**Background**
Small-goods makers glue, assemble, load and pack parts on benches and conveyors whose surroundings are already full. They need a ceiling-mounted SCARA robot arm: four axes, hung from a frame above the work. We plan 150 robots a year.

**Goals**
- Serve the whole circle of 550 mm radius under the robot, its centre included.
- Carry 3 kg. Move the tool at 6.5 m/s or more with 1 kg, reaching that speed within 0.25 s, and at 5 m/s or more with 3 kg.
- Lift over at least 120 mm at 1 m/s, and turn the tool at least 360° either way at 2,000°/s.
- Return to a taught point within ±0.03 mm in the plane.
- Press down with 150 N for short moments.
- Hold a 3 kg load up when the power fails.

**Constraints**
- The frame has two parallel rails, each with two M10 threads 150 mm apart in its underside; the two rows lie 160 mm apart. The rails are 60 mm high, and the 135 mm between them are open. The robot may stand up to 250 mm above that face, without the bends of its supply cables. Apart from the tool shaft, it may hang no more than 500 mm below the face.
- Mass: 25 kg at most.
- Supply: 200 V, from a separate controller. Motor power: 800 W in total.
- Protection: IP54, indoors.
- Customers' tools clamp on a 16 mm h7 round end.
- The tool needs three air lines for 4 mm tube and fifteen signal lines, to be plugged in on the outer link. Nothing may snag on neighbouring machines or sweep through the work.

## Design

**1. What the targets ask of the joints**

Shoulder and elbow turn about upright axes, so gravity asks no torque of them; acceleration does. At full stretch, 6.5 m/s with both joints at one speed means 6.5 / (0.55 + 0.275) = 7.9 rad/s each, or 31.5 rad/s² over 0.25 s. I estimate 6.4 kg for each link, acting at its middle, and 1.65 kg at the tip (shaft, stops, spline nut and 1 kg).

- Shoulder: (1.71 + 0.61) kg·m² × 31.5 = 73 N·m.
- Elbow: (0.61 + 0.25) × 31.5 = 27 N·m. For both joints, the inertia of rotors and pulleys comes on top.
- Lift: 3 kg with 0.35 kg of shaft and stops, brought to 1 m/s in 0.05 s, takes 3.35 kg × (9.8 + 20) m/s² = 100 N, before the inertia of nut and rotor.
- Roll: a 3 kg disc of 100 mm diameter has 0.00375 kg·m²; 2,000°/s in 0.1 s takes 1.3 N·m.

Pressing with 150 N at full stretch tilts the shoulder with 150 × 0.55 = 83 N·m. Fast swings tilt it more: at 9 rad/s in both joints the forearm's middle, about 0.33 m lower, is drawn outward at 67 m/s², which gives 6.4 × 67 × 0.33 = 142 N·m. With the tool I estimate 200 N·m.

**2. Two equal links on two levels**

Links of 300 and 250 mm would leave a dead circle of 50 mm radius under the base. Equal links on one level would collide before they fold. I take 275 mm twice, with the forearm hung from a column under the upper arm. With the shaft fully raised, its top passes 16 mm under the screw heads of the arm's cover, so the tool reaches the shoulder axis.

**3. Hollow joints, with the motors beside them**

A hose loop outside the arm is simpler to replace, but it would sweep the work. The lines therefore run through the joints. A motor on the joint's axis would block that way, so the motors of shoulder and elbow stand beside their joints and drive them by 1:1 toothed belts, 85 mm away at the shoulder and 145 mm at the elbow.

For the reducer, a planetary gear with one arc minute of play would already give 0.00029 × 550 = 0.16 mm at the tool. I choose hollow strain wave gears, size 25 and 20, at 51:1. Their cross-roller bearings carry the links; the maker's permissible tilting moments must still be checked before they are ordered, the shoulder's against the 200 N·m and the elbow's against its own, smaller load.

| Axis | Motor | Rated / peak | Needed |
|---|---|---|---|
| Shoulder | 400 W | 43 / 127 N·m | 73 plus inertia |
| Elbow | 200 W | 21.7 / 65 N·m | 27 plus inertia |
| Lift | 100 W | 125 / 375 N | 100 plus inertia |
| Roll | 100 W | 2.85 / 4.8 N·m | 1.3 plus inertia |

For example, 1.27 N·m × 51 × 0.7 × 0.95 = 43 N·m. At the shoulder's 515°/s its motor turns at 515 × 51 / 6 = 4,380 rpm, and at 1.1 m/s the lift's motor turns at 1,100 / 16 × 60 × 26 / 22 = 4,875 rpm; a roll of 2,600°/s at the same time adds 512 rpm, which makes 5,387 rpm. The motors bought must allow that. Sixteen M4 screws on Ø77 hold the shoulder's output: 127 N·m puts 206 N of shear on each, and 3.9 kN of preload at a friction of 0.1 resists 390 N.

**4. One shaft that lifts and turns**

A slide carrying a roll motor would add moving mass at the tip. A hollow ball screw spline, Ø16 with 16 mm lead, does both motions with fixed motors. The screw nut must turn with the spline nut during pure roll, or the shaft would climb.

Both wrist motors stand near the elbow. At the tip their two 0.5 kg would add 0.30 kg·m² about the shoulder; here they add 0.09.

Roll needs 10:1. In one stage with an 18-tooth pulley, the large pulley would have 180 teeth and measure 172 mm, wider than the forearm. Two stages, 18:60 and 22:66, fit. The first runs partly below the forearm, under a shallow pan.

**5. Keeping the lines alive**

Twelve lines, wrapped to Ø15.2, pass the shoulder's 24 mm sleeve; ten, at Ø14.3, pass the elbow's 18 mm. The sleeves keep them off the fast input shafts. Below each sleeve the bundle lies in a slack coil of three turns inside a nylon liner. A joint's 225° either way is 0.6 of a turn, which the coil takes by opening and closing. Clamps on both sides of each joint keep the motion out of the plugs.

**6. Structure and processes at 150 a year**

- Upper arm, motor housing and forearm: sand-cast A356, one core each, then milled. They are hollow boxes with many seats; milling them from solid would cut most of the block away. Outsides have 1° draft.
- The upper arm's top needs a 60 mm slot for belt and harness. A floor, a bulkhead and a steel bracket across the slot restore part of the stiffness against twist.
- Neck, column, sleeves and collar: turned 6061-T6. The gear's pilot and the bearing seat share a chucking, so they run true.
- Mounting plate and the mounts of shoulder and wrist motors: milled 6061-T6. The pedestal also leads the shoulder motor's heat into the plate.
- Hood, panels, shelf and brackets: laser-cut and bent sheet. The elbow's motor plate is flat, laser-cut S235.
- Hump over the elbow motor: moulded ABS, drafted for a plain two-part tool.
- Skirt, pan, caps, liners and harness guard: PA12 printed from powder, which needs no tools.

**7. Keeping dirt out**

Fixed joints of the links have O-rings, and covers have foam gaskets squeezed by a third. Skirt and collar overlap the turning parts. Felt wipers close round the shaft.

**8. Bought parts**

Four servo motors with absolute encoders, two gears, the screw spline, a 0.32 N·m brake, five belts, motor pulleys, bearings, seals, clamps, glands, air fittings, two 15-pin sockets, a lithium cell and screws.

**9. Assembly**

1. Bolt the gear to the mounting plate, set the pulley on its input shaft and bolt on the skirt; hang the neck with its sleeve; fit the shoulder motor, belt and shelf.
2. Build the elbow gear into the upper arm and bolt the arm under the neck.
3. Slip the elbow collar over the gear, then hang column and motor housing from it; the column's foot is too wide for the collar to follow later.
4. Thread the lines up to the shelf, wrap, coil and clamp them. Lower the elbow motor with its belt over them, fit the bracket, and tension the belt with the jack screw. Thread the lines down the elbow.
5. Raise the spline unit with its pulleys into the forearm from below. Fit countershaft, lift motor, brake and roll motor.
6. Plug in the harness, bolt the forearm up, and close hood and covers. Clamp the stop collars and set the zeros by the marks.

**10. Service**

The elbow belt comes out upward with its motor, once hump and bracket are off and the cable guide is unscrewed. For the shoulder belt the harness must be unplugged in the hood. A second cell socket lets a new cell, in a holder of its own, be plugged in before the old one comes out.

**11. Check against the brief**

- 550 mm circle with its centre: met, by 2 × 275 mm and an elbow that folds past 180°.
- Carrying 3 kg: met; with the shaft it weighs 33 N, against the lift's rated 125 N.
- Tool speed: 7.4 m/s with 1 kg. With 3 kg the controller allows three quarters, 5.6 m/s, to spare the gears' bearings. Both to be tested, as is 0.25 s.
- Lift: met with 1 kg, 133.5 mm between stops at 1.1 m/s. Roll: met with 1 kg, ±720° at 2,600°/s. With 3 kg the controller slows only shoulder and elbow, whose gears need sparing; at three quarters, 0.825 m/s and 1,950°/s, lift and roll would miss both speeds. They keep their full speeds: bringing 3 kg to 1 m/s and 2,000°/s takes 100 N and 1.3 N·m plus inertia, against peaks of 375 N and 4.8 N·m. This is to be tested with 3 kg.
- ±0.03 mm: to be tested.
- 150 N: met for short presses only; the lift's peak force is 375 N, but its rated force is 125 N.
- Holding 3 kg: missed. The brake holds 0.32 × 26/22 × 2π / 0.016 = 149 N at the screw nut, against 33 N. But the roll has no brake, and the load's 0.08 N·m could slowly screw the shaft down; only friction in the roll drive can hold it, and the motor's shorted windings merely slow it. A sinking load can trap a hand, so before release the countershaft between the roll's two belts must get a spring-applied brake too, on its upper end, and the holding be tested with it. One like the lift's would hold 0.32 × 66/22 = 0.96 N·m at the roll. But it is 14 mm high and 39 mm wide, and the user lines' plug lies only 10 mm above the bearing block, with the lift brake's plug close by. Still to be worked out are the brake's seat on the block, which slides to tension the belt, new places for those plugs and their lines, and the brake's own lead. The model lacks this brake.
- Frame threads: met, 150 × 160 mm. Opening between the rails: met, the hood takes 125 of 135 mm. Height: met, 219 mm above the face, 454 mm below.
- Mass: met, 20 kg. Motor power: met, 800 W at 200 V.
- IP54: to be tested; at the bare, grooved shaft it rests on the felt wipers.
- Tool end, air and signal lines: met, with Ø16 h7, three unions for 4 mm tube and a 15-pin socket; only the customer's own lines, from the outer link to the tool, run outside the arm.

Trade-offs with open points:

- Shoulder and elbow have neither brakes nor hard stops; safe limits in the controller end their travel. When the power fails these can't act, and only friction and the shorted windings slow the arm. How far it then runs on, and whether the harness bears that, must be worked out before release; if it doesn't, hard stops must be added.
- Fast swings belong to a raised shaft. Fully lowered, 3 kg at its top speed pulls sideways with 187 N, 184 mm below the nut, which bends the shaft by at least 0.7 mm, and by more if the load's centre hangs below the tip. The controller must therefore slow the swings as the shaft goes down; those limits are still to be set, also by the moment that the spline's maker allows, against 34 N·m here.
- The cell lies behind a side panel that stands close beside a rail. To change the cell, the panel has to be tipped out over the rail by its knob; whether hands have room for that is to be tried.
- The harness's life in the coils has to be proved by test.

design.py (build123d, millimetres) builds the pieces and their assembly, and ends with product, the parts list, where each made piece names the folder of its shop programs. Its other words: bodies: what moves as one, the first standing still; joins: how the copies of a body hold; joints: a tree, each at 0 in the pose drawn; stops: copies that meet at the end of a range; couples: gears, screws, belts and cables; cables: drawn only; order: each copy with the way it comes from, and how far; show: about six seconds of the product at work; stands: false if it is held, hung or bolted down; mounted: what a wall, door or bench holds; carries: the load of its use; yearly: how many are made in a year; spec: the ratings, loads, sizes and flows of such a product; drives: what moves each axis; tools: tool points with their payload; unit: two parts of one bought reducer or screw. Part 1 of 4:

FILE: design.py
"""Ceiling-mounted SCARA robot: 550 mm reach, 3 kg payload, four axes."""

import math
from functools import cache
from typing import NamedTuple

from build123d import *


# ---------------------------------------------------------------- skeleton
LINK = 275                                  # both links
ELBOW_X, QUILL_X = -LINK, -2 * LINK
PLATE_Z, PLATE_T = 495, 15
PLATE_TOP = PLATE_Z + PLATE_T
ARM_Z, ARM_H = 341, 50
ARM_TOP = ARM_Z + ARM_H
FORE_Z, FORE_H = 87, 63
FORE_TOP = FORE_Z + FORE_H
HOUSING_H = 77
HOUSING_TOP = FORE_TOP + HOUSING_H
TIP_Z, SHAFT_D, SHAFT_L = 0, 16, 305
DRAFT = 1                                   # degrees, on all castings
LEAD_IN = 0.5                               # chamfer of a seat
EDGE_BREAK = 0.3                            # chamfer of a cut edge that a hand meets
SPIGOT_PLAY = 0.07                          # spigots are H7/f7
SLIDE, END_FLOAT = 0.02, 0.3                # a bearing's H7 seat is so much over size, and a floating one's so much deeper

# ---------------------------------------------------------------- outer shapes
BASE_X = 36                                 # middle of plate and hood, behind the shoulder axis
PLATE_L, PLATE_W, PLATE_R = 202, 180, 6
HOOD_L, HOOD_W, HOOD_H, HOOD_FOOT = 176, 125, 189, 12
HOOD_TOP = PLATE_TOP + HOOD_H
SKIRT_D, SKIRT_H = 119, 34                  # skirt and collar shield their gears as labyrinths
NECK_FOOT_D, NECK_TOP_D = 117, 110
ARM_PLAN = (63.5, 60.5, 105)                # root radius, tip radius, length of the parallel sides
FORE_PLAN = (59, 47.5, 110)
FORE_NOSE = 45                              # flat end, ahead of the shaft
HUMP_H, HUMP_ROOF_R = 92, 12
HUMP_FOOT = (-321, -82, 50)                 # nose, back, half width
HUMP_CROWN = (-282, -87, 43)
HUMP_ROOF = ((-303, 43), (-171, HUMP_H))        # two points of the slope
COLLAR_D, COLLAR_H = 99, 26
COLUMN_FOOT_D, COLUMN_TOP_D, FLANGE_D, FLANGE_T = 88, 78.5, 104, 11
BARREL_R, HOUSING_HALF, HOUSING_CORNER = 53.5, 47, 13
HOUSING_FRONT, HOUSING_SLOPE = -161.5, 16   # foot of the sloping face, from the elbow; its lean in degrees
PAN_H, PAN_LAND = 12.5, 1                   # its slope ends in an upright land
PAN_RIM = (-174, 50, 22)                    # front, half width, corner radius
PAN_FLOOR = (-154, 45, 17)
CAP_BOSS_D, BUMPER_T = 34, 4                # each boss ends in a urethane bumper of its own diameter and colour
TOP_CAP = (73, 62, 12, 23)                # flange, dome, dome height, overall height
LOW_CAP = (59, 18, 28.5)                    # dome, dome height, overall height
CAP_TAIL = (53, 16, 14, 11)                 # length, end radius, depth at the root and at the end
ADAPTER_T, ADAPTER_R, ADAPTER_TAIL = 2.5, 43.5, (66, 20)
STOP_COLLARS = {"upper": (31, 8, 292.5, 3), "lower": (34, 11.5, 30.5, 4)}   # diameter, height, z, screw
SHAFT_FLATS = (14, 10, 11)                  # across, above the tip, long
SHEET, SHEET_R = 2, 2                       # steel sheet and its inner bend radius
PANEL_T, PANEL_HALF, PANEL_END = 1.5, 36, -53.5
HOOD_FITTINGS = [(-22, y) for y in (-28, 0, 28)]
GLANDS = [(27, y) for y in (-20, 20)]
ARM_FITTINGS = [(x, 15) for x in (-125, -105, -85)]     # from the elbow
SOCKET_AT, SOCKET_PITCH = (-109, -12), 33.3             # DA-15 user socket, IEC 60807-3
HOOD_SOCKET_AT = (80, 0)                                # the user lines' other end
MOUNT_PITCH, MOUNT_D = (150, 160), 11                   # ISO 4762 M10, upward into the frame
MOUNT_SEAT = (18, 6)                                    # DIN 974-1, for the head on a Schnorr S10 washer (10.5 x 16 x 1) at 30 N m: it passes 7 mm over the hump

ON_FLOOR = (Align.CENTER, Align.CENTER, Align.MIN)
UPSIDE_DOWN = Rot(180, 0, 0)
PITCH = {3: 0.5, 4: 0.7, 5: 0.8, 6: 1}
CLEAR = {3: 3.4, 4: 4.5, 5: 5.5}


def ring_of(count, diameter, start=0.0, x=0.0):
    """Points evenly spaced on a circle about (x, 0)."""
    turns = [math.radians(start + 360 * k / count) for k in range(count)]
    return [(x + diameter / 2 * math.cos(a), diameter / 2 * math.sin(a)) for a in turns]


def both_sides(*points):
    return [(x, way * y) for x, y in points for way in (1, -1)]


def moved(points, dx):
    return [(x + dx, y) for x, y in points]


# ---------------------------------------------------------------- drives, all
class Gear(NamedTuple):
    """A hollow strain wave gear. Its z = 0 is the mounting face; the input is above, the output below."""
    od: float
    flange: float
    ring: float         # depth of the bearing's outer ring
    out_d: float
    height: float
    fixed_pcd: float
    out_pcd: float
    screw: int
    cup: float          # the flexspline's cup
    shaft: float
    bore: float
    bearing: float      # outside of the input bearings
    seal: float         # outside of the lip seal
    o_rings: tuple      # bores, at the flange and at the output
    sleeve: tuple       # outside, bore, flange, screw circle


class Motor(NamedTuple):
    """An AC servo motor. Its z = 0 is the flange face; the shaft points down."""
    side: float
    flange: float
    pilot: float
    pcd: float
    holes: int
    shaft: float
    shaft_l: float
    key: float
    length: float


class Profile(NamedTuple):
    """A timing belt's teeth, and the zero-gap groove that leaves them no flank play."""
    name: str
    pitch: float
    back: float
    under: float        # the pulley's tips lie so far under the pitch line
    groove_w: float
    groove_depth: float


class Wheel(NamedTuple):
    teeth: int
    belt: Profile


class Saddle(NamedTuple):
    """An aluminium motor mount of hat section, which leads the motor's heat into the link. Its z = 0 is the face of its feet."""
    length: float
    width: float
    slot_x: float
    slot_y: float
    inside: float       # half the channel's width
    wall: float
    height: float
    deck: float         # thickness of deck and feet


GEAR_25 = Gear(110, 4, 22, 85, 34, 102, 77, 4, 62.6, 35, 29, 47, 42, (90, 66), (27, 24, 64, 55))
GEAR_20 = Gear(90, 3, 18, 70, 29, 84, 62, 3, 50.4, 30, 21, 42, 37, (72, 53), (20, 18, 55, 49))
GEAR_RATIO = 51                             # 50:1 gear, output on the circular spline
DECK, WEB, PILOT, BEARING_W, SEAL_W = 13, 17, 3, 7, 4    # above a gear; below it; depth of its pilot
SEAL_GAP, SEAL_LEDGE = 1, 2                 # from a bearing to its lip seal; the ledge that the seal is pressed against
SHIM_T = 0.3                                # under the lower bearing, picked to leave the input 0.02 to 0.05 of end play
SHOULDER_Z, ELBOW_Z = PLATE_TOP - DECK, ARM_Z + 4        # the gears' mounting faces
INPUT_HUB, INPUT_TOP = 7, 38                # input pulley: hub length, top above the mounting face
SET_SCREW_TURNS = (105, 140)                # toward the plugged holes in the upper arm's far side
NECK_BORE, NECK_SPIGOT, COLUMN_BORES, COLUMN_SPIGOT, SPIGOT_H = 86, 92, (78, 69), 84, 3
LIP_D, LIP_T = 115, 1.5                     # the elbow collar's lip, which four of the cover's screws clock
MARK_D, MARK_DEPTH, MARK_OFF = 2, 0.5, 4    # zero marks on the far side, so far from the rims of skirt and collar

MOTOR_400 = Motor(60, 6, 50, 70, 4, 14, 30, 5, 100)
MOTOR_200 = MOTOR_400._replace(length=80)
MOTOR_100 = Motor(40, 4, 30, 46, 2, 8, 25, 3, 76)
ENCODER_H, PLUG_OUT, PLUG_H, SHAFT_END_TAP = 14, 9, 12, 9
LARGE_MOUNT_T, MOUNT_T = 5, 4               # the elbow's motor plate; the block's flange and the brake plate
SPACER_D, SPACER_L = 10, 30                 # under the shelf
LARGE_MOUNT = (64, 88, 20, 38)              # length, width, the slots' x and y
LIFT_MOUNT = (40, 80, 12, 35)
PEDESTAL = Saddle(64, 94, 22, 42, 29, 8, 34, 6)         # 0.16 K/W from the shoulder motor to the mounting plate
CRADLE = Saddle(44, 80, 14, 33, 22, 5, 35, 5)           # the roll motor stands inside it
TENSION = 3                                 # travel in the slots
LONG_TENSION, SLOT_OFF = 8, 2               # elbow and lift motors go 2 out and 6 in; their belts need 4.7 to pass a pulley's flange
SLOT_WASHER = (9, 4.3, 0.8)                 # ISO 7089, 300 HV, captive on each screw in a slot: 3.9 kN press with 115 MPa
JACK_AT, JACK_L = (14, 8.5), 50             # the screw that tensions the elbow belt bears on the motor's flange: y, height over the arm

T5, AT3, GROOVE_ANGLE = Profile("T5", 5, 1, 0.425, 2.65, 1.25), Profile("AT3", 3, 0.8, 0.2, 2.4, 1), 50
MAIN_WHEEL, LIFT_WHEELS, ROLL_WHEELS = Wheel(32, T5), [Wheel(n, T5) for n in (22, 26)], [Wheel(n, AT3) for n in (18, 60, 22, 66)]
WIDE_BELT, NARROW_BELT = 16, 10
BELT_LENGTHS = {"Shoulder belt": 330, "Elbow belt": 450, "Lift belt": 550, "First roll belt": 351, "Second roll belt": 450}
RIM_T, RIM_OUT, RIM_STEP = 1, 1.75, 1.5     # a pulley's flange: thickness, height over the tips, length of its step
BEAD_W, BEAD_H = 0.4, 0.3                   # metal that is rolled out under the flange, to stake it
RIM_BORES = {"Lift": 36, "Roll": 56, "Counter": 50}


def pitch_r(wheel):
    return wheel.teeth * wheel.belt.pitch / (2 * math.pi)


def tip_r(wheel):
    return pitch_r(wheel) - wheel.belt.under


def rim_d(wheel):
    return round(2 * (tip_r(wheel) + RIM_OUT), 1)


def centres(belt, small, large):
    """Centre distance of two pulleys in that belt."""
    free = BELT_LENGTHS[belt] - math.pi * (pitch_r(small) + pitch_r(large))
    return round((free + math.sqrt(free**2 - 8 * (pitch_r(large) - pitch_r(small)) ** 2)) / 4, 1)


SHOULDER_MOTOR_X = centres("Shoulder belt", MAIN_WHEEL, MAIN_WHEEL)
ELBOW_MOTOR_X = ELBOW_X + centres("Elbow belt", MAIN_WHEEL, MAIN_WHEEL)
LIFT_MOTOR_X = QUILL_X + centres("Lift belt", *LIFT_WHEELS)
COUNTER_X = QUILL_X + centres("Second roll belt", *ROLL_WHEELS[2:])
ROLL_MOTOR_X = COUNTER_X + centres("First roll belt", *ROLL_WHEELS[:2])
SHOULDER_MOTOR_Z, ELBOW_MOTOR_Z = PLATE_TOP + PEDESTAL.height, ARM_TOP + LARGE_MOUNT_T
LIFT_MOTOR_Z = FORE_TOP - 14
ROLL_MOTOR_Z = LIFT_MOTOR_Z - CRADLE.height + CRADLE.deck
SHOULDER_BELT_Z, ELBOW_BELT_Z = (z + INPUT_TOP - WIDE_BELT - 0.5 for z in (SHOULDER_Z, ELBOW_Z))
LIFT_BELT_Z, ROLL_BELT_Z, FIRST_BELT_Z = FORE_Z + 31, FORE_Z + 15, FORE_Z - 5   # lower edges

LEAD, SHAFT_BORE = 16, 11                   # ball screw spline
NUT_RING, NUT_FLANGE, NUT_PCD, NUT_RING_H, NUT_FLANGE_T = 48, 64, 56, 21, 6
SCREW_NUT = (32, 39, 25)                    # diameter, length, screw circle
SPLINE_NUT = (36, 44, 28)
CIRCLIP = (15.2, 1, 2.2)                    # DIN 471 for 16, over the upper collar: groove, thickness, breadth
NUT_SEAT_Z, SCREW_NUT_Z, SPLINE_NUT_Z = FORE_TOP - 11, FORE_Z + 39, FORE_Z + 21     # the last two: the pulleys' faces
ADAPTER_D, ADAPTER_BOSS, NUT_SCREW_SINK = 68, 4, 4.2        # the whole unit goes in from below, through the adapter's seat
BLOCK_D, BLOCK_FLANGE, BLOCK_H, BLOCK_SLOT_Y = 28, 54, 38, 21       # countershaft block
BLOCK_Z = FORE_TOP + MOUNT_T - BLOCK_H
COUNTER_D, COUNTER_BEARING, COUNTER_W, COUNTER_END_Z = 10, 22, 6, FORE_Z
KEY_W, KEY_L, KEY_Z = 3, 22, FORE_Z + 3        # DIN 6885
BRAKE_D, BRAKE_H, BRAKE_PCD = 39, 14, 28
BELL_D, BELL_H, BELL_WEB, BELL_ROOM = 60, 35, 5, 45         # the lift motor's mount: a bell, open toward the belt, with 3.6 mm round the pulley for a belt of 2.2
BELL_SEAT, BELL_SPIGOT, BELL_PCD = 48, 4, 54                # it centres the brake plate, and that the brake
BRAKE_Z, BRAKE_LEAD_TURN = LIFT_MOTOR_Z - BELL_H, -60
LEAD_NOTCH = (6, 12)                        # in the bell's rim, for the brake's lead: width, depth

# ---------------------------------------------------------------- walls and harness, all
WALL, CAST_R, COVER_WALL, CAP_WALL, EAR_T = 7, 2, 2.5, 2, 2
ARM_FLOOR, ARM_MOUTH = 5, -60               # a floor closes the arm into a box, up to the mouth under the neck
BULKHEAD, BULKHEAD_WAY = 6, (48, 24, 4)     # there a bulkhead takes the floor's shear up to the neck; its window for the harness and its clamp
TROUGH, TROUGH_DEPTH = (-190, -78, 22, 5), 1            # in the floor, for the harness: from, to, width, corner
GUARD = (-166, -100, 40, 3)                 # it roofs the trough, 3 mm under the elbow motor's pulley
GUARD_WAY, GUARD_H, GUARD_SCREWS = 16, 16, both_sides((-133, 15.5))
GEAR_FLOOR = (-217, 16, 18.5)               # under the elbow drive it is thicker: its end, its height, and its height round the seal
ARM_PAD_Z, SPOT = 38, 1.5                   # pad under the neck, depth of spot faces
ARM_WAY_D, HOUSING_WAY_D, WAY_STOCK = 87, 81, 2         # the ways for the harness's coils; they and the hatch are cored so much smaller a side, and milled
LINER_T, LINER_PLAY = 1.5, 0.3              # a nylon liner round each coil; its lip is shut in under a spigot
LINER_SEAT = SPIGOT_H + LINER_T
SHOULDER_LINER, ELBOW_LINER = (-23, 40), (-17, 48)      # their ends, from the faces under neck and column
PAD_D, PAD_T = 96, 0.5                      # film on the arm's cover, under the shoulder's coil
FORE_ROOM = (11, 55, 50.5)                  # floor, ceiling, ceiling over the screw nut
FORE_OPENING = (-161, 44.5, 17)             # front, half width, corner radius
NOSE_ROOM, ROLL_ROOM = 35.5, (38.5, 13.5, 47)       # ahead of the shaft; between these heights it is longer, for the belts to pass their pulleys
HOUSING_DECK = 9
HOUSING_HATCH, HOUSING_WINDOW = (-133, -66, 47, 5), (16, 64, 48, 6)     # in the top, up the slope: from, to, width, corner
COVER_T, COVER_INSET, COVER_FORK = 3, 2.5, 83           # the fork lets the lowered cover pass the column
FOAM_T, FOAM_REBATE, FOAM_W, FOAM_PLAY = 1.5, 1, 3, 0.2     # gaskets are squeezed by a third, and the screws clamp beside them
CORD, CORD_GROOVE = 1.5, (2, 1.15)          # O-rings are squeezed 23% and fill 77% of the groove
NECK_O_RING, COLUMN_O_RING, ADAPTER_O_RING = 110, 87, 71    # bores
BASE_GROOVE = 6                             # for the gasket under the hood
WIPER = (22, 14.2, 2)                       # oiled felt ring, which reaches the floor of the shaft's grooves: outside, bore, thickness
CAP_LID = 3                                 # under each bumper; it ends 1 mm from the steel nut, which backs it in a crash
SIDE_GAP, SIDE_FLANGE, SIDE_SEAL = 2, 14, 3         # side panel: gap to the hood, flanges, the foam in the gap
SIDE_PLAY, KNOB_Z = 0.8, 150                # its play in height; the knob on the far panel
CLINCH = {3: (6.3, 1.5, 4.2), 4: (7.9, 2, 5.4)}         # self-clinching nuts: body, height, hole
WASHER_T, SIDE_SEAT = 1, (8, 7.5)           # bonded seals; diameter and depth of their seats under the plate
SHELF, SHELF_Z = (-44, 47, 98), PLATE_TOP + SPACER_L        # front, back, width
MAST_H, MAST_CLAMP_Z = 106, 94              # its front is bent up, and carries the harness's first clamp
SHELF_POSTS = both_sides((-34, 12), (41, 42))
LAY_DS, WRAP_T = (14.2, 13.3), 0.5          # the twelve lines through the shoulder and the ten through the elbow, laid close; their spiral wrap
CLAMP_BORES = (14, 13)                      # cushioned clamps, which squeeze each wrapped bundle by 1.2
CLAMP_WALL, CLAMP_W, CLAMP_REACH, CLAMP_TAB = 1.5, 12, 15, 2.5      # the screw stands beside the bundle
FLOOR_CLAMP_X, BRIDGE_CLAMP = -69, (-4, 22)
RISER = (-256, -206, 86, 32)                # bracket across the upper arm's open top: front, face of its mast, width, height of its clamp
RISER_SCREWS, RISER_CORNERS = both_sides((-250, 37), (-219, 37)), (20, 2)
USER_PLUG, BRAKE_PLUG = (12, 18), (8, 15)   # in-line plugs and sockets: diameter, length of each half
GROMMET_HOLE, GUIDE, GUIDE_SCREWS = 28, (36, 84), both_sides((0, 37))
BRIDGE = (36, 27, 40, 41)                   # width, half span, height, end of the feet
BRIDGE_SCREWS = both_sides((0, 36))
BOARD, BOARD_Y, STANDOFF_H = (68, 31, 1.6), 33.5, 8
BOARD_SCREWS = both_sides((-30, 11.5), (30, 11.5))
ENCODER_SOCKETS = [(x, 6.5) for x in (-15, -5, 5, 15)]
TRUNK_SOCKET, CELL_SOCKETS = (-6, -9.5), [(18, -10.5), (8, -10.5)]
CONNECTOR_X, CONNECTOR_H, POLE = 4, 24, 4.2                 # Mini-Fit plugs, two rows of poles each
PLUG_Y, TRUNK_Y, BACKSHELL_H = -43, -29, 24
CONNECTOR_WAYS = [(-22, 1), (-12, 2), (0, 2), (12, 2), (24, 2)]     # x and poles a row: brake, roll, lift, elbow and shoulder motors
CONNECTOR_SCREWS = [(CONNECTOR_X + way * 25, TRUNK_Y) for way in (-1, 1)]
POWER_TRUNK_D, SIGNAL_TRUNK_D = 13, 9
CELL_X, CELL_SCREWS = 33, both_sides((0, 7))
SHELF_EARTH, ARM_EARTH, FORE_EARTH = (-33, -40), (-186, -37), (-95, -27)     # the last from the elbow
LUG_T, LUG_REACH, LUG_H = 0.8, 7.5, 9


# ---------------------------------------------------------------- hole patterns
class Holes(NamedTuple):
    """Holes that start at height z and run down (way -1) or up (way 1)."""
    name: str
    at: list
    z: float
    way: int
    d: float
    depth: float
    kind: str = "drill"     # or tap, ream, spot (flat bottom), sink (countersink), mark (a drill's point)
    blind: bool = False


def fixed_screws(gear, x=0.0):
    return ring_of(12, gear.fixed_pcd, x=x)


def output_screws(gear):
    return ring_of(16, gear.out_pcd)


def sleeve_screws(gear):
    return ring_of(3, gear.sleeve[3], 60)


def slots(mount, x=0.0):
    return both_sides((x - mount[2], mount[3]), (x + mount[2], mount[3]))


def motor_screws(motor):
    return ring_of(motor.holes, motor.pcd, 45)


def web_holes(gear, top):
    """What the neck and the column have under a gear's output."""
    return Holes("output screws", output_screws(gear), top, -1, CLEAR[gear.screw], WEB)


def broken_mouths(name, points, z, way, d):
    """Breaks the mouths of holes of that diameter."""
    return Holes(name, points, z, way, d + 2 * EDGE_BREAK, d / 2 + EDGE_BREAK, "sink")


def sleeve_taps(gear, top):
    """They are blind, so that no grease gets out by them."""
    return Holes("sleeve screws", sleeve_screws(gear), top - WEB, 1, 3, 8, "tap", True)


SKIRT_SCREWS = ring_of(4, 136, 45)
FOOT_SCREWS = [(way * (HOOD_L / 2 + 7), y) for way in (-1, 1) for y in (-50, 0, 50)]
SIDE_Y = HOOD_W / 2 - 0.5
SIDE_SCREWS = both_sides(*[(x, SIDE_Y - 9) for x in (-72, 0, 72)])      # through the hood's top
SIDE_FOOT_SCREWS = both_sides(*[(x, SIDE_Y - 9) for x in (-77, 5, 77)])     # through the plate, where a driver passes the upper arm's root
MOUNT_HOLES = both_sides(*[(BASE_X + way * MOUNT_PITCH[0] / 2, MOUNT_PITCH[1] / 2) for way in (-1, 1)])
FLOOR_SCREWS = [(FLOOR_CLAMP_X, CLAMP_REACH)]
NECK_SCREWS, NECK_DOWEL = ring_of(8, 102, 22.5), [(0, 51)]
HUMP_SCREWS = both_sides((-277, 54), (-78, 51))
COLLAR_SCREWS = both_sides((-27, 47), (27, 47))
COVER_SCREWS = [*moved(COLLAR_SCREWS, ELBOW_X), *both_sides((-161, 56)), (56.5, 0)]
COLUMN_SCREWS, COLUMN_DOWEL = ring_of(12, 96), ring_of(1, 96, 15)
HOUSING_SCREWS, HOUSING_DOWELS = both_sides((29.5, 26.5), (-32, 38), (-137, 36)), [(47.5, 0), (-95, 39)]
DOWEL_SLOT = (5, 4, 7.5)                    # length, H8 width, depth: in the housing the second dowel only clocks
PANEL_TOP_SCREWS, PANEL_FRONT_SCREWS = both_sides((-127, 30), (-59, 30)), both_sides((10, 30), (70, 30))
PAN_SCREWS = both_sides((-14, 53.5), (-169, 46))
TOP_CAP_SCREWS, LOW_CAP_SCREWS = ring_of(4, 67, 60), [(-39.5, 0), *both_sides((6, 39.5)), (75, 0)]
NUT_SCREWS, ADAPTER_SCREWS = ring_of(6, NUT_PCD, 15), ring_of(4, 79, 45)
ELBOW_PLATE_SCREWS, LIFT_PLATE_SCREWS = slots(LARGE_MOUNT, ELBOW_MOTOR_X - SLOT_OFF), slots(LIFT_MOUNT, LIFT_MOTOR_X - SLOT_OFF)
MOTOR_BOSSES = moved(LIFT_PLATE_SCREWS + slots(CRADLE, ROLL_MOTOR_X), -ELBOW_X)
BLOCK_SCREWS = both_sides((0, BLOCK_SLOT_Y))
NECK_H = SHOULDER_Z - GEAR_25.height - ARM_TOP          # from the foot to the gear's output face
COLUMN_H = ELBOW_Z - GEAR_20.height - HOUSING_TOP

PLATE_HOLES = [
    Holes("seats of the mounting bolts", MOUNT_HOLES, 0, 1, *MOUNT_SEAT, "spot"),
    Holes("mounting holes", MOUNT_HOLES, 0, 1, MOUNT_D, PLATE_T),
    Holes("frame dowels", both_sides((-21, MOUNT_PITCH[1] / 2)), 0, 1, 6, PLATE_T, "ream"),
    Holes("gear screws", fixed_screws(GEAR_25), SHOULDER_Z - PLATE_Z, 1, 4, 9, "tap", True),
    Holes("skirt screws", SKIRT_SCREWS, 0, 1, 4, 9, "tap", True),
    Holes("pedestal and shelf screws", slots(PEDESTAL, SHOULDER_MOTOR_X) + SHELF_POSTS, PLATE_T, -1, 4, 9.5, "tap", True),
    Holes("seats of the panel screws", moved(SIDE_FOOT_SCREWS, BASE_X), 0, 1, *SIDE_SEAT, "spot"),
    Holes("panel screws", moved(SIDE_FOOT_SCREWS, BASE_X), PLATE_T, -1, CLEAR[3], PLATE_T - SIDE_SEAT[1]),
    Holes("hood screws", moved(FOOT_SCREWS, BASE_X), PLATE_T, -1, 3, 7, "tap", True),
    broken_mouths("seats of the mounting bolts", MOUNT_HOLES, 0, 1, MOUNT_SEAT[0]),
    broken_mouths("seats of the panel screws", moved(SIDE_FOOT_SCREWS, BASE_X), 0, 1, SIDE_SEAT[0]),
    broken_mouths("mounting holes", MOUNT_HOLES, PLATE_T, -1, MOUNT_D)]
NECK_HOLES = [
    web_holes(GEAR_25, NECK_H),
    Holes("arm screws", NECK_SCREWS, 0, 1, 5, 11, "tap", True),
    Holes("dowel", NECK_DOWEL, 0, 1, 4, 7, "ream", True)]
ARM_HOLES = [
    Holes("gear screws", fixed_screws(GEAR_20, ELBOW_X), ELBOW_Z - ARM_Z, 1, 3, 8, "tap", True),
    Holes("collar screws", COVER_SCREWS[:4], LIP_T, 1, 3, 6.5, "tap", True),
    Holes("cover screws", COVER_SCREWS[4:], 0, 1, 3, 8, "tap", True),
    Holes("clamp screw", FLOOR_SCREWS, 0, 1, CLEAR[4], ARM_FLOOR),
    Holes("countersink", FLOOR_SCREWS, 0, 1, 8.96, 2.23, "sink"),
    Holes("guard screws", GUARD_SCREWS, 0, 1, 3, ARM_FLOOR, "tap"),
    Holes("seats of the neck screws", NECK_SCREWS, ARM_PAD_Z, 1, 9.5, SPOT, "spot"),
    Holes("neck screws", NECK_SCREWS, ARM_H, -1, CLEAR[5], ARM_H - ARM_PAD_Z),
    Holes("dowel", NECK_DOWEL, ARM_H, -1, 4, 7, "ream", True),
    Holes("elbow guide screws", moved(GUIDE_SCREWS, ELBOW_X), ARM_H, -1, 3, WALL, "tap"),
    Holes("hump screws", HUMP_SCREWS, ARM_H, -1, 3, 4.8, "tap", True),
    Holes("motor plate, bracket and earth screws", [*ELBOW_PLATE_SCREWS, *RISER_SCREWS, ARM_EARTH], ARM_H, -1, 4, WALL, "tap")]
COLUMN_HOLES = [
    web_holes(GEAR_20, COLUMN_H),
    Holes("foot screws", COLUMN_SCREWS, 0, 1, CLEAR[3], FLANGE_T),
    Holes("dowel", COLUMN_DOWEL, 0, 1, 4, 6.5, "ream", True)]
HOUSING_HOLES = [
    Holes("forearm screws", HOUSING_SCREWS, 0, 1, 4, 11, "tap", True),
    Holes("forearm dowel", HOUSING_DOWELS[:1], 0, 1, 4, DOWEL_SLOT[2], "ream", True),
    Holes("column screws", COLUMN_SCREWS, HOUSING_H, -1, 3, 6, "tap", True),
    Holes("column dowel", COLUMN_DOWEL, HOUSING_H, -1, 4, 7, "ream", True),
    Holes("panel screws", PANEL_TOP_SCREWS, HOUSING_H, -1, 3, 5.5, "tap", True)]
FRONT_HOLES = Holes("panel screws", PANEL_FRONT_SCREWS, 0, -1, 3, 5.5, "tap", True)
FORE_HOLES = [
    Holes("adapter and lower cap screws", moved(ADAPTER_SCREWS + LOW_CAP_SCREWS, -LINK), 0, 1, 3, 7, "tap", True),
    Holes("pan screws", PAN_SCREWS, 0, 1, 3, 7, "tap", True),
    Holes("motor bosses", MOTOR_BOSSES, LIFT_MOTOR_Z - FORE_Z - SPOT, 1, 14, SPOT, "spot"),
    Holes("seats of the housing screws", HOUSING_SCREWS, FORE_ROOM[1], 1, 8.5, SPOT, "spot"),
    Holes("housing screws", HOUSING_SCREWS, FORE_H, -1, CLEAR[4], FORE_H - FORE_ROOM[1]),
    Holes("housing dowels", HOUSING_DOWELS, FORE_H, -1, 4, 5.2, "ream", True),
    Holes("motor plate screws", MOTOR_BOSSES, FORE_H, -1, 4, FORE_TOP - LIFT_MOTOR_Z, "tap"),
    Holes("seats of the screw nut's screws", moved(NUT_SCREWS, -LINK), FORE_H, -1, 6, NUT_SCREW_SINK, "spot"),
    Holes("screw nut screws", moved(NUT_SCREWS, -LINK), FORE_H - NUT_SCREW_SINK, -1, CLEAR[3], FORE_TOP - NUT_SEAT_Z - NUT_SCREW_SINK),
    Holes("block and earth screws", [*moved(BLOCK_SCREWS, COUNTER_X - ELBOW_X), FORE_EARTH], FORE_H, -1, 4, FORE_H - FORE_ROOM[1], "tap"),
    Holes("bridge screws", BRIDGE_SCREWS, FORE_H, -1, 3, FORE_H - FORE_ROOM[1], "tap"),
    Holes("upper cap screws", moved(TOP_CAP_SCREWS, -LINK), FORE_H, -1, 3, 7.5, "tap", True)]
NOSE_HOLES = Holes("camera screws", both_sides((11.5, 10), (51.5, 10)), 0, -1, 4, 5, "tap", True)
ADAPTER_HOLES = [
    Holes("spline nut screws", NUT_SCREWS, -ADAPTER_T, 1, 4, ADAPTER_BOSS + ADAPTER_T, "tap"),
    Holes("adapter and cap screws", ADAPTER_SCREWS + LOW_CAP_SCREWS, -ADAPTER_T, 1, CLEAR[3], ADAPTER_T),
    Holes("countersinks", ADAPTER_SCREWS, -ADAPTER_T, 1, 6.72, 1.66, "sink")]


# ---------------------------------------------------------------- features
def turned(profile, mode=Mode.ADD):
    """Revolves a profile of (radius, z) about Z, into the part that is being built."""
    with BuildSketch(Plane.XZ) as section:
        Polygon(*profile, align=None)
    revolve(section.sketch, Axis.Z, mode=mode)


def rounds(points, d, low, high, mode=Mode.ADD):
    """Upright cylinders between two heights."""
    with Locations(*[(x, y, low) for x, y in points]):
        Cylinder(d / 2, high - low, align=ON_FLOOR, mode=mode)


def cut_rounds(points, d, low, high):
    rounds(points, d, low, high, Mode.SUBTRACT)


AXIS = [(0, 0)]


def drilled_depth(holes):
    """How deep the drill's full diameter goes under a blind thread or a reamed hole."""
    return holes.depth + (1.6 * PITCH[holes.d] if holes.kind == "tap" else 0.6)


def drill_d(holes):
    return {"tap": holes.d - PITCH.get(holes.d, 0), "ream": holes.d - 0.2}.get(holes.kind, holes.d)


def drill(*patterns, on=Plane.XY):
    """Cuts hole patterns into the part that is being built."""
    for holes in patterns:
        r, core = holes.d / 2, drill_d(holes) / 2
        profile = [(0, -1), (r, -1), (r, holes.depth), (0, holes.depth)]
        if holes.kind == "sink":
            profile = [(0, 0), (r, 0), (0, r)]
        elif holes.kind == "mark":
            profile[-1] = (0, holes.depth + r * math.tan(math.radians(31)))
        elif holes.blind:
            deep = drilled_depth(holes)
            profile = [(0, 0), (r, 0), (r, holes.depth), (core, holes.depth), (core, deep), (0, deep + core * math.tan(math.radians(20)))]
        elif holes.kind != "spot":
            profile = [(0, 0), (r, 0), (r, holes.depth), (0, holes.depth)]
        with BuildPart(mode=Mode.PRIVATE) as tool:
            turned(profile)
        with Locations(*[on.location * Pos(x, y, holes.z) * Rot(90 - 90 * holes.way, 0, 0) for x, y in holes.at]):
            add(tool.part, mode=Mode.SUBTRACT)


def radial(turn, r, z):
    """A place at radius r whose Z points away from the axis."""
    return Rot(0, 0, turn) * Pos(r, 0, z) * Rot(0, 90, 0)


def zero_mark(r, z):
    """A dot on the far side, with the plane that it lies on. With the marks in line, the motor's encoder tells the exact zero."""
    return Holes("zero mark", AXIS, 0, -1, MARK_D, MARK_DEPTH, "mark"), Plane(radial(90, r, z))


def drill_across(*patterns):
    """Cuts hole patterns that each lie on a plane of their own."""
    for holes, plane in patterns:
        drill(holes, on=plane)


def seat(x, d, z, depth, way):
    """Cuts a bore with a lead-in, from height z up or down."""
    with BuildPart(mode=Mode.PRIVATE) as tool:
        turned([(0, z), (d / 2 + LEAD_IN, z), (d / 2, z + way * LEAD_IN), (d / 2, z + way * depth), (0, z + way * depth)])
    with Locations((x, 0)):
        add(tool.part, mode=Mode.SUBTRACT)


def stepped(*steps, bore=False, lead=LEAD_IN):
    """A turned contour through steps (diameter, from z, to z), with a lead-in on each corner that stands out."""
    corners = [(d / 2, z) for d, low, high in steps for z in (low, high)]
    way, points = (-1 if bore else 1), []
    for k, (r, z) in enumerate(corners):
        beside = k - 1 if k % 2 == 0 else k + 1
        stands_out = beside in (-1, len(corners)) or way * (r - corners[beside][0]) > lead
        eased = [(r - way * lead, z), (r, z + (lead if k % 2 == 0 else -lead))]
        points += (eased if k % 2 == 0 else eased[::-1]) if stands_out else [(r, z)]
    return points


def lathe_body(contours):
    """The solid between an outer and an inner contour, both listed from the bottom up."""
    outer, inner = contours
    turned([*outer, *(inner or [(0, outer[0][1]), (0, outer[-1][1])])[::-1]])


def bent_section(path, t, r):
    """Section of a bent sheet about its middle line."""
    points = [Vector(*p) for p in path]
    ways = [(b - a).normalized() for a, b in zip(points, points[1:])]
    lefts = [Vector(-w.Y, w.X) for w in ways]
    mitres = [lefts[0], *((a + b) / (1 + a.dot(b)) for a, b in zip(lefts, lefts[1:])), lefts[-1]]
    with BuildSketch() as section:
        Polygon(*[p - m * t / 2 for p, m in zip(points, mitres)], *[p + m * t / 2 for p, m in zip(points, mitres)][::-1], align=None)
        for p, m, a, b in zip(points[1:], mitres[1:], ways, ways[1:]):
            inward = m * math.copysign(t / 2, a.cross(b).Z)
            fillet(section.vertices().sort_by_distance(p + inward)[0], r)
            fillet(section.vertices().sort_by_distance(p - inward)[0], r + t)
    return section.sketch


def belt_plan(r0, r1, distance):
    """The outline round a circle at the origin and one on +X."""
    turn = math.acos((r0 - r1) / distance)
    c, s = math.cos(turn), math.sin(turn)
    with BuildSketch() as sketch:
        with BuildLine():
            ThreePointArc((r0 * c, r0 * s), (-r0, 0), (r0 * c, -r0 * s))
            Line((r0 * c, -r0 * s), (distance + r1 * c, -r1 * s))
            ThreePointArc((distance + r1 * c, -r1 * s), (distance + r1, 0), (distance + r1 * c, r1 * s))
            Line((distance + r1 * c, r1 * s), (r0 * c, r0 * s))
        make_face()
    return sketch.sketch


def groove(wheel, above=0.0):
    """Corners of a pulley's groove on +X, carried that far above the tips."""
    half, floor, slope = wheel.belt.groove_w / 2, tip_r(wheel) - wheel.belt.groove_depth, math.tan(math.radians(GROOVE_ANGLE / 2))
    mouth = math.sqrt(tip_r(wheel) ** 2 - half**2)
    side = [(x, half + (x - mouth) * slope) for x in (floor, mouth + above)]
    return [*[(x, -y) for x, y in side[::-1]], *side]


def tooth_gaps(wheel):
    with BuildSketch() as gaps:
        with PolarLocations(0, wheel.teeth, 180 / wheel.teeth):
            Polygon(*groove(wheel, 0.3), align=None)
    return gaps.sketch


def slab(sketch, low, high, mode=Mode.ADD):
    """Extrudes a plan between two heights."""
    extrude(Pos(0, 0, low) * sketch, high - low, dir=(0, 0, 1), mode=mode)


def break_rims(part):
    """Chamfers the outlines of the underside and the top of the part that is being built."""
    faces = part.faces().filter_by(Plane.XY).sort_by(Axis.Z)
    chamfer(faces[0].outer_wire().edges() + faces[-1].outer_wire().edges(), EDGE_BREAK)


def rounded_plan(x0, x1, width, corner, y=0.0):
    with BuildSketch() as sketch:
        with Locations(((x0 + x1) / 2, y)):
            RectangleRounded(x1 - x0, width, corner)
    return sketch.sketch


def framed(opening, margin=0.0):
    """Plan of an opening (from, to, width, corner), with a margin all round."""
    x0, x1, width, corner = opening
    return rounded_plan(x0 - margin, x1 + margin, width + 2 * margin, corner + margin)


def ring_plan(outer, inner, x=0.0):
    with BuildSketch() as sketch:
        with Locations((x, 0)):
            Circle(outer / 2)
            Circle(inner / 2, mode=Mode.SUBTRACT)
    return sketch.sketch


def disc_plan(d, x):
    with BuildSketch() as sketch:
        with Locations((x, 0)):
            Circle(d / 2)
    return sketch.sketch


def band(outer, inner):
    with BuildSketch() as sketch:
        add(outer)
        add(inner, mode=Mode.SUBTRACT)
    return sketch.sketch


def along(track, width):
    """A band of that width along a track, which gives its plan moved inward by so much."""
    return band(track(-width / 2), track(width / 2))


def o_ring_groove(bore, z, way, x=0.0):
    width, depth = CORD_GROOVE
    slab(ring_plan(bore + CORD + width, bore + CORD - width, x), *sorted((z, z + way * depth)), Mode.SUBTRACT)


def cut_sheet(plan, thickness=FOAM_T):
    with BuildPart() as part:
        slab(plan, 0, thickness)
    return part.part


def keyway(shaft, key, low, high):
    """Cuts a hub's keyway, to DIN 6885, toward +X."""
    with Locations((0, 0, low)):
        Box(keyway_top(shaft, key), key, high - low, align=(Align.MIN, Align.CENTER, Align.MIN), mode=Mode.SUBTRACT)


def keyway_top(shaft, key):
    return shaft / 2 + {3: 1.4, 5: 2.3}[key]


# ---------------------------------------------------------------- skins
def beam_plan(plan, inset=0.0):
    """Plan of a link: round ends, parallel sides from the root, and a long arc to the tip."""
    root, tip, straight = plan[0] - inset, plan[1] - inset, plan[2]
    run = LINK - straight
    sweep = (run**2 + root**2 - tip**2) / (2 * (root - tip))
    turn = math.asin(run / (sweep - tip))
    x, y = -LINK - tip * math.sin(turn), tip * math.cos(turn)
    with BuildSketch() as sketch:
        with BuildLine():
            ThreePointArc((0, -root), (root, 0), (0, root))
            Line((0, root), (-straight, root))
            RadiusArc((-straight, root), (x, y), -sweep)
            ThreePointArc((x, y), (-LINK - tip, 0), (x, -y))
            RadiusArc((x, -y), (-straight, -root), -sweep)
            Line((-straight, -root), (0, -root))
        make_face()
    return sketch.sketch


def d_plan(round_x, half, flat_x, corner=0.0):
    """Plan with a half round end about round_x and a square end at flat_x."""
    way = 1 if round_x > flat_x else -1
    with BuildSketch() as sketch:
        with BuildLine():
            ThreePointArc((round_x, -half), (round_x + way * half, 0), (round_x, half))
            Polyline((round_x, half), (flat_x, half), (flat_x, -half), (round_x, -half))
        make_face()
        if corner:
            fillet(sketch.vertices().filter_by(lambda v: abs(v.X - flat_x) < 0.01), corner)
    return sketch.sketch


def cored_room(plan, x0, x1, low, high):
    """The stretch of a link's room between x0 and x1, with the cast fillets on all its edges."""
    with BuildSketch() as stretch:
        add(beam_plan(plan, WALL))
        with Locations(((x0 + x1) / 2, 0)):
            Rectangle(x1 - x0, 4 * plan[0], mode=Mode.INTERSECT)
        fillet(stretch.vertices().filter_by(lambda v: min(abs(v.X - x0), abs(v.X - x1)) < 0.01), 2 * CAST_R)
    with BuildPart() as part:
        slab(stretch.sketch, low, high)
        fillet(part.edges().group_by(Axis.Z)[0] + part.edges().group_by(Axis.Z)[-1], CAST_R)
    return part.part


def beam_skin(plan, height, stock=0.0):
    """A link's outer body, drafted from its underside."""
    with BuildPart() as part:
        extrude(Pos(0, 0, -stock) * beam_plan(plan, -stock * math.tan(math.radians(DRAFT))), height + 2 * stock, dir=(0, 0, 1), taper=DRAFT)
    return part.part


def fore_skin(stock=0.0):
    with BuildPart() as part:
        add(beam_skin(FORE_PLAN, FORE_H, stock))
        split(bisect_by=Plane((-LINK - FORE_NOSE, 0, 0), z_dir=Vector(1, 0, 0).rotate(Axis.Y, DRAFT)))
    return part.part


def hump_skin(inset=0.0, below=0.0):
    """The hump: a leaning nose, drafted sides, a rounded slope and a flat crown."""
    def section(z):
        nose, back, half = (a + (b - a) * z / HUMP_H for a, b in zip(HUMP_FOOT, HUMP_CROWN))
        return Pos(0, 0, z) * d_plan(nose + half, half - inset, back - inset)
    (x0, z0), (x1, z1) = HUMP_ROOF
    roof = Plane((x0, 0, z0), z_dir=(z0 - z1, 0, x1 - x0)).offset(-inset)
    with BuildPart() as part:
        loft([section(-below), section(2 * HUMP_H)], ruled=True)
        split(bisect_by=roof, keep=Keep.BOTTOM)
        slope = part.faces().filter_by(roof)[0]
        fillet([e for e in slope.edges() if e.center().X < HUMP_CROWN[1] - 20], HUMP_ROOF_R - inset)
        split(bisect_by=Plane.XY.offset(HUMP_H - inset), keep=Keep.BOTTOM)
        back = part.faces().sort_by(Axis.X)[-1]
        fillet(back.edges().sort_by(Axis.Y)[::3], 5 - inset)
    return part.part


def front_plane():
    """The motor housing's sloping face: x up the slope, z out of it."""
    lean = math.radians(HOUSING_SLOPE)
    return Plane((HOUSING_FRONT, 0, 0), x_dir=(math.sin(lean), 0, math.cos(lean)), z_dir=(-math.cos(lean), 0, math.sin(lean)))


def housing_skin(inset=0.0, barrel_inset=0.0, low=0.0, high=HOUSING_H, front=1.5):
    """The motor housing: a drafted barrel and a box whose sloping front stands that far out of its finished face."""
    lean = math.tan(math.radians(DRAFT))
    with BuildPart() as part:
        with BuildSketch(Plane.YZ):
            Polygon(*[(way * (HOUSING_HALF - inset - z * lean), z) for way, z in ((1, low), (1, high), (-1, high), (-1, low))], align=None)
        extrude(amount=HOUSING_FRONT - 20)
        split(bisect_by=front_plane().offset(front), keep=Keep.BOTTOM)
        fillet(part.faces().sort_by(Axis.X)[0].edges().sort_by(Axis.Y)[::3], HOUSING_CORNER - inset)
        with Locations((0, 0, low)):
            Cone(*[BARREL_R - barrel_inset - z * lean for z in (low, high)], high - low, align=ON_FLOOR)
    return part.part


def pan_skin(inset=0.0, above=0.0):
    """The pan under the forearm, hanging from z = 0."""
    def section(z):
        front, half, corner = (a - (b - a) * z / PAN_H for a, b in zip(PAN_RIM, PAN_FLOOR))
        return Pos(0, 0, z) * d_plan(0, half - inset, front + 2 * inset, corner - inset)
    with BuildPart() as part:
        loft([section(inset - PAN_H), section(above)], ruled=True)
        fillet(part.edges().group_by(Axis.Z)[0], 3 - inset / 2)
    return part.part


def low_cap_skin(inset=0.0, above=0.0):
    """The lower nut cap: a bowl with a boss and a shallow tail, hanging from z = 0."""
    (dome, depth, _), (length, end_r, root_depth, end_depth), height = LOW_CAP, CAP_TAIL, LOW_CAP[2] - BUMPER_T
    r, boss = dome / 2 - inset, CAP_BOSS_D / 2 - inset
    round_r = dome / 2 - CAP_BOSS_D / 2 - 0.5 - inset
    with BuildPart() as tail:
        slab(belt_plan(r - 2, end_r - inset, length), -depth - 2, above)
        split(bisect_by=Plane.YZ)
        floor = Plane((0, 0, inset - root_depth - 1), z_dir=(end_depth - root_depth - 1, 0, length + end_r))
        split(bisect_by=floor)
        fillet([e for e in tail.faces().filter_by(floor)[0].edges() if e.center().X > length / 3], 7 - inset)
    with BuildPart() as part:
        with BuildSketch(Plane.XZ) as bowl:
            Polygon((0, above), (0, inset - height), (boss, inset - height), (boss, inset - depth), (r, inset - depth), (r, above), align=None)
            fillet(bowl.vertices().sort_by_distance((r, inset - depth))[0], round_r)
        revolve(axis=Axis.Z)
        add(tail.part)
    return part.part


def nose_plane():
    """The forearm's flat end: x up the face, z out of it."""
    return Plane((-LINK - FORE_NOSE, 0, 0), x_dir=Vector(0, 0, 1).rotate(Axis.Y, DRAFT), z_dir=Vector(-1, 0, 0).rotate(Axis.Y, DRAFT))


# ---------------------------------------------------------------- base
def plate_plan():
    return rounded_plan(BASE_X - PLATE_L / 2, BASE_X + PLATE_L / 2, PLATE_W, PLATE_R)


def base_track(inset=0.0):
    """Middle of the gasket under the hood's feet and the side panels."""
    half = HOOD_L / 2 + 1.5
    return framed((BASE_X - half, BASE_X + half, 2 * SIDE_Y - BASE_GROOVE, 4), -inset)


def base_gasket_plan():
    return along(base_track, BASE_GROOVE - 2 * FOAM_PLAY)


def make_base_gasket():
    return cut_sheet(base_gasket_plan())


def input_seats(gear, x, face):
    """Cuts the steps above a gear: the upper bearing's H7 seat, the lip seal's."""
    seat(x, gear.bearing + SLIDE, face, BEARING_W, 1)
    seat(x, gear.seal, face + BEARING_W, SEAL_GAP + SEAL_W, 1)
    cut_rounds([(x, 0)], gear.seal - 2 * SEAL_LEDGE, face, face + DECK)


def make_mounting_plate():
    face = SHOULDER_Z - PLATE_Z
    with BuildPart() as part:
        slab(plate_plan(), 0, PLATE_T)
        break_rims(part)
        seat(0, GEAR_25.od, 0, face, 1)                         # H7 pilot of the gear
        input_seats(GEAR_25, 0, face)
        slab(along(base_track, BASE_GROOVE), PLATE_T - FOAM_REBATE, PLATE_T, Mode.SUBTRACT)
        drill(*PLATE_HOLES)
    return part.part


def hat_path(half, height, end):
    """Middle line of a sheet bent over a span, with a foot on each side."""
    side = [(end, SHEET / 2), (half - SHEET / 2, SHEET / 2), (half - SHEET / 2, height - SHEET / 2)]
    return [*[(-x, z) for x, z in side], *side[::-1]]


def jack_posts(at):
    return [(at[0] + way * SOCKET_PITCH / 2, at[1]) for way in (-1, 1)]


def socket_cutout(at):
    """The rear-mount cut-out of a DA-15, which lets the plug's shell in."""
    return rounded_plan(at[0] - 14.4, at[0] + 14.4, 11.4, 3.4, at[1])


def post_holes(at, top, thickness):
    return Holes("jack posts", jack_posts(at), top, -1, POST_HOLE, thickness)


POST_D, POST_PITCH, POST_HOLE = 2.84, 0.635, 3.1        # 4-40 UNC
HOOD_SECTION = hat_path(HOOD_L / 2, HOOD_H, HOOD_L / 2 + HOOD_FOOT)
HOOD_SEAM = (HOOD_SECTION[3][0], 45)        # butt weld in the back, ground flush: the brake can't close so deep a U
HOOD_PATH, HOOD_FOOT_PATH = [*HOOD_SECTION[:4], HOOD_SEAM], [HOOD_SEAM, *HOOD_SECTION[4:]]
HOOD_SOCKET = (HOOD_SOCKET_AT[0] - BASE_X, HOOD_SOCKET_AT[1])
HOOD_CUTOUTS = [(moved(HOOD_FITTINGS, -BASE_X), 8.3), (moved(GLANDS, -BASE_X), 20.5), (SIDE_SCREWS, CLEAR[3])]
HOOD_POST_HOLES = post_holes(HOOD_SOCKET, HOOD_H, SHEET)
HOOD_HOLES, HOOD_FOOT_HOLES = (Holes("foot screws", row, SHEET, -1, CLEAR[3], SHEET) for row in (FOOT_SCREWS[:3], FOOT_SCREWS[3:]))


def make_hood():
    with BuildPart() as part:
        extrude(Plane.XZ * bent_section(HOOD_PATH, SHEET, SHEET_R), HOOD_W / 2, both=True)
        for points, d in HOOD_CUTOUTS:
            cut_rounds(points, d, HOOD_H - SHEET, HOOD_H)
        slab(socket_cutout(HOOD_SOCKET), HOOD_H - SHEET, HOOD_H, Mode.SUBTRACT)
        drill(HOOD_HOLES, HOOD_POST_HOLES)
    return part.part


def make_hood_foot():
    with BuildPart() as part:
        extrude(Plane.XZ * bent_section(HOOD_FOOT_PATH, SHEET, SHEET_R), HOOD_W / 2, both=True)
        drill(HOOD_FOOT_HOLES)
    return part.part


SIDE_L, SIDE_H = HOOD_L - 2 * (SHEET + SIDE_GAP), HOOD_H - SHEET - SIDE_PLAY
SIDE_PATH = [(SIDE_Y - SIDE_FLANGE, SHEET / 2), (SIDE_Y - SHEET / 2, SHEET / 2),
             (SIDE_Y - SHEET / 2, SIDE_H - SHEET / 2), (SIDE_Y - SIDE_FLANGE, SIDE_H - SHEET / 2)]


def side_holes(way):
    """For the clinch nuts of the far panel (way 1) or the near one, which is turned round."""
    return [Holes("clinch nuts", [(way * x, y) for x, y in SIDE_FOOT_SCREWS[::2]], 0, 1, CLINCH[3][2], SHEET),
            Holes("clinch nuts", SIDE_SCREWS[::2], SIDE_H, -1, CLINCH[3][2], SHEET)]


KNOB = radial(90, SIDE_Y, KNOB_Z)
KNOB_HOLE = Holes("knob screw", AXIS, 0, -1, CLEAR[4], SHEET), Plane(KNOB)


def make_side_panel():
    """The near panel; it is pushed out from inside, through the far one's opening."""
    with BuildPart() as part:
        extrude(Plane.YZ * bent_section(SIDE_PATH, SHEET, SHEET_R), SIDE_L / 2, both=True)
        drill(*side_holes(-1))
    return part.part


def make_service_panel():
    """The far panel, which is tipped out by its knob for the cell."""
    with BuildPart() as part:
        extrude(Plane.YZ * bent_section(SIDE_PATH, SHEET, SHEET_R), SIDE_L / 2, both=True)
        drill(*side_holes(1))
        drill_across(KNOB_HOLE)
    return part.part

def panel_seal_plan():
    """Foam round a side panel's rim; its feet fill the corners under the hood's bends."""
    squeeze = SIDE_SEAL - SIDE_GAP - FOAM_PLAY
    outer, inner, top = HOOD_L / 2 - SHEET + squeeze, SIDE_L / 2 - FOAM_PLAY, SIDE_H + SIDE_PLAY + squeeze
    side = [(inner, SIDE_H - 1), (inner, 0), (outer + 2.5, 0), (outer, 2.5), (outer, top)]
    with BuildSketch() as sketch:
        Polygon(*side, *[(-x, z) for x, z in side[::-1]], align=None)
        fillet(sketch.vertices().group_by(Axis.Y)[-1], SHEET_R + squeeze)
    return sketch.sketch


@cache
def make_panel_seal():
    return cut_sheet(panel_seal_plan(), SIDE_SEAL)


def make_shoulder_skirt():
    with BuildPart() as part:
        rounds(AXIS, SKIRT_D, -SKIRT_H, 0)
        with BuildSketch(Plane.XY.offset(-EAR_T)):
            for turn in (45, -45):
                SlotCenterToCenter(2 * math.hypot(*SKIRT_SCREWS[0]), 9, rotation=turn)
        extrude(amount=EAR_T)
        cut_rounds(AXIS, SKIRT_D - 2 * COVER_WALL, -SKIRT_H, 0)
        cut_rounds(SKIRT_SCREWS, CLEAR[4], -EAR_T, 0)
        drill_across(zero_mark(SKIRT_D / 2, MARK_OFF - SKIRT_H))
    return part.part


SHELF_PATH, SHELF_CORNERS = [(SHELF[0] + SHEET / 2, MAST_H), (SHELF[0] + SHEET / 2, SHEET / 2), (SHELF[1], SHEET / 2)], (24, 3)
MAST = Plane((SHELF[0] + SHEET, 0, MAST_CLAMP_Z), x_dir=(0, 0, -1), z_dir=(1, 0, 0))      # the first clamp's place
SHELF_NUTS, STANDOFFS = CONNECTOR_SCREWS + moved(CELL_SCREWS, CELL_X), [(x, y + BOARD_Y) for x, y in BOARD_SCREWS]
SHELF_HOLES = [Holes("post screws", SHELF_POSTS, SHEET, -1, CLEAR[4], SHEET),
               Holes("clinch nuts and standoffs", SHELF_NUTS + STANDOFFS, SHEET, -1, CLINCH[3][2], SHEET),
               Holes("earth nut", [SHELF_EARTH], SHEET, -1, CLINCH[4][2], SHEET)]
MAST_HOLE = Holes("clamp screw", [(0, CLAMP_REACH)], 0, -1, CLEAR[4], SHEET)


def make_shelf():
    with BuildPart() as part:
        extrude(Plane.XZ * bent_section(SHELF_PATH, SHEET, SHEET_R), SHELF[2] / 2, both=True)
        chamfer(part.edges().filter_by(Axis.X).group_by(Axis.Z)[-1], SHELF_CORNERS[0])
        chamfer(part.edges().filter_by(Axis.Z).group_by(Axis.X)[-1], SHELF_CORNERS[1])
        cut_rounds(AXIS, GROMMET_HOLE, 0, SHEET)
        drill(*SHELF_HOLES)
        drill(MAST_HOLE, on=MAST)
    return part.part


def make_encoder_board():
    with BuildPart() as part:
        Box(*BOARD, align=ON_FLOOR)
        cut_rounds(BOARD_SCREWS, 3.2, 0, BOARD[2])
    return part.part


# ---------------------------------------------------------------- what both large joints share
SHIM_Z = 1 + BEARING_W + SHIM_T               # under a gear's output face


def output_bores(gear, top):
    """The steps under a gear: the ledge, which pilots the sleeve, the seats of the lower lip seal and bearing, and the output's H7 pilot."""
    floor = top - SHIM_Z
    ledge = floor - SEAL_GAP - SEAL_W
    return (gear.seal - 2 * SEAL_LEDGE, top - WEB, ledge), (gear.seal, ledge, floor), (gear.bearing + SLIDE, floor, top), (gear.out_d, top, top + PILOT)


def cone_mark(foot, top, rim):
    """The zero mark on a cone between two points (diameter, z), under the rim of its skirt or collar."""
    z = rim - MARK_OFF
    return zero_mark((foot[0] + (top[0] - foot[0]) * (z - foot[1]) / (top[1] - foot[1])) / 2, z)


NECK_MARK = cone_mark((NECK_FOOT_D, 0), (NECK_TOP_D, NECK_H + PILOT), PLATE_Z - SKIRT_H - ARM_TOP)
COLUMN_MARK = cone_mark((COLUMN_FOOT_D, FLANGE_T), (COLUMN_TOP_D, COLUMN_H + PILOT), ARM_Z - COLLAR_H - HOUSING_TOP)


def neck_contours():
    top = NECK_H + PILOT
    outer = stepped((NECK_SPIGOT - SPIGOT_PLAY, 0.3 - SPIGOT_H, 0), (NECK_FOOT_D, 0, top))
    outer[-2:] = [(NECK_TOP_D / 2, top - LEAD_IN), (NECK_TOP_D / 2 - LEAD_IN, top)]
    return outer, stepped((NECK_BORE, 0.3 - SPIGOT_H, NECK_H - WEB), *output_bores(GEAR_25, NECK_H), bore=True)


def make_neck():
    with BuildPart() as part:
        lathe_body(neck_contours())
        drill(*NECK_HOLES, sleeve_taps(GEAR_25, NECK_H))
        drill_across(NECK_MARK)
    return part.part


def column_contours():
    top = COLUMN_H + PILOT
    outer = stepped((COLUMN_SPIGOT - SPIGOT_PLAY, 0.3 - SPIGOT_H, 0), (FLANGE_D, 0, FLANGE_T), (COLUMN_FOOT_D, FLANGE_T, top))
    outer[-2:] = [(COLUMN_TOP_D / 2, top - LEAD_IN), (COLUMN_TOP_D / 2 - LEAD_IN, top)]
    inner = stepped((COLUMN_BORES[0], 0.3 - SPIGOT_H, COLUMN_H - WEB), *output_bores(GEAR_20, COLUMN_H), bore=True)
    inner[2:3] = [(COLUMN_BORES[0] / 2, FLANGE_T), (COLUMN_BORES[1] / 2, COLUMN_H - WEB)]
    return outer, inner


def make_column():
    with BuildPart() as part:
        lathe_body(column_contours())
        drill(*COLUMN_HOLES, sleeve_taps(GEAR_20, COLUMN_H))
        drill_across(COLUMN_MARK)
    return part.part


SLEEVE_FLANGE, SLEEVE_FLARE = 3, (1.5, 4)       # the lower mouth flares for the harness


def sleeve_contours(gear):
    """The PTFE-coated tube that keeps the harness off the fast input shaft; z = 0 is the web's underside."""
    od, bore, flange, _ = gear.sleeve
    top = WEB + gear.height + INPUT_TOP + 1.5
    inner = stepped((bore, -SLEEVE_FLANGE, top), bore=True, lead=0.3)
    inner[:2] = [(bore / 2 + SLEEVE_FLARE[0], -SLEEVE_FLANGE), (bore / 2, SLEEVE_FLARE[1] - SLEEVE_FLANGE)]
    return stepped((flange, -SLEEVE_FLANGE, 0), (gear.seal - 2 * SEAL_LEDGE - 0.06, 0, 2.5), (od, 2.5, top), lead=0.3), inner


def sleeve_holes(gear):
    return Holes("flange screws", sleeve_screws(gear), -SLEEVE_FLANGE, 1, CLEAR[3], SLEEVE_FLANGE)


def cable_sleeve(gear):
    with BuildPart() as part:
        lathe_body(sleeve_contours(gear))
        drill(sleeve_holes(gear))
    return part.part


def make_shoulder_sleeve():
    return cable_sleeve(GEAR_25)


def make_elbow_sleeve():
    return cable_sleeve(GEAR_20)


INPUT_H, INPUT_HUB_WALLS = INPUT_TOP - DECK - 1, 11


def input_contours(gear):
    """Blank of the pulley on a wave generator; z = 0 sits on the shaft's shoulder."""
    return (stepped((gear.shaft + INPUT_HUB_WALLS, 0, INPUT_HUB), (2 * tip_r(MAIN_WHEEL), INPUT_HUB, INPUT_H), lead=0.3),
            stepped((gear.shaft - 1, 0, INPUT_H), bore=True))


def input_blank(gear):
    with BuildPart() as part:
        lathe_body(input_contours(gear))
        slab(tooth_gaps(MAIN_WHEEL), INPUT_HUB, INPUT_H, Mode.SUBTRACT)
        with Locations(*[radial(turn, gear.shaft / 2, INPUT_HUB / 2) for turn in SET_SCREW_TURNS]):
            Cylinder(2, 14, mode=Mode.SUBTRACT)
    return part.part


def staked(blank, d, z, on_hub=False):
    """A pulley with the bead that holds its flange, whose underside lies at z. The roller's groove is in the hub's side, or in the step's face."""
    r, low, face = d / 2, z - BEAD_H, z + RIM_T - RIM_STEP
    with BuildPart() as part:
        add(blank)
        tube(d + 2 * BEAD_W, d - 1, low, z)
        turned([(r, low), (r - BEAD_W, low - BEAD_H), (r, low - 2 * BEAD_H)] if on_hub
               else [(r - BEAD_W, face), (r - 2 * BEAD_W, face + BEAD_H), (r - 3 * BEAD_W, face)], Mode.SUBTRACT)
    return part.part


def input_pulley(gear):
    return staked(input_blank(gear), gear.shaft + INPUT_HUB_WALLS, INPUT_HUB - RIM_T, on_hub=True)


def make_shoulder_pulley():
    return input_pulley(GEAR_25)


def make_elbow_pulley():
    return input_pulley(GEAR_20)


def spacer_contours():
    return stepped((SPACER_D, 0, SPACER_L), lead=0.3), [(CLEAR[4] / 2, 0), (CLEAR[4] / 2, SPACER_L)]


@cache
def make_spacer():
    with BuildPart() as part:
        lathe_body(spacer_contours())
    return part.part


def slots_plan(mount, travel=TENSION):
    with BuildSketch() as sketch:
        with Locations(*slots(mount)):
            SlotCenterToCenter(travel, CLEAR[4])
    return sketch.sketch
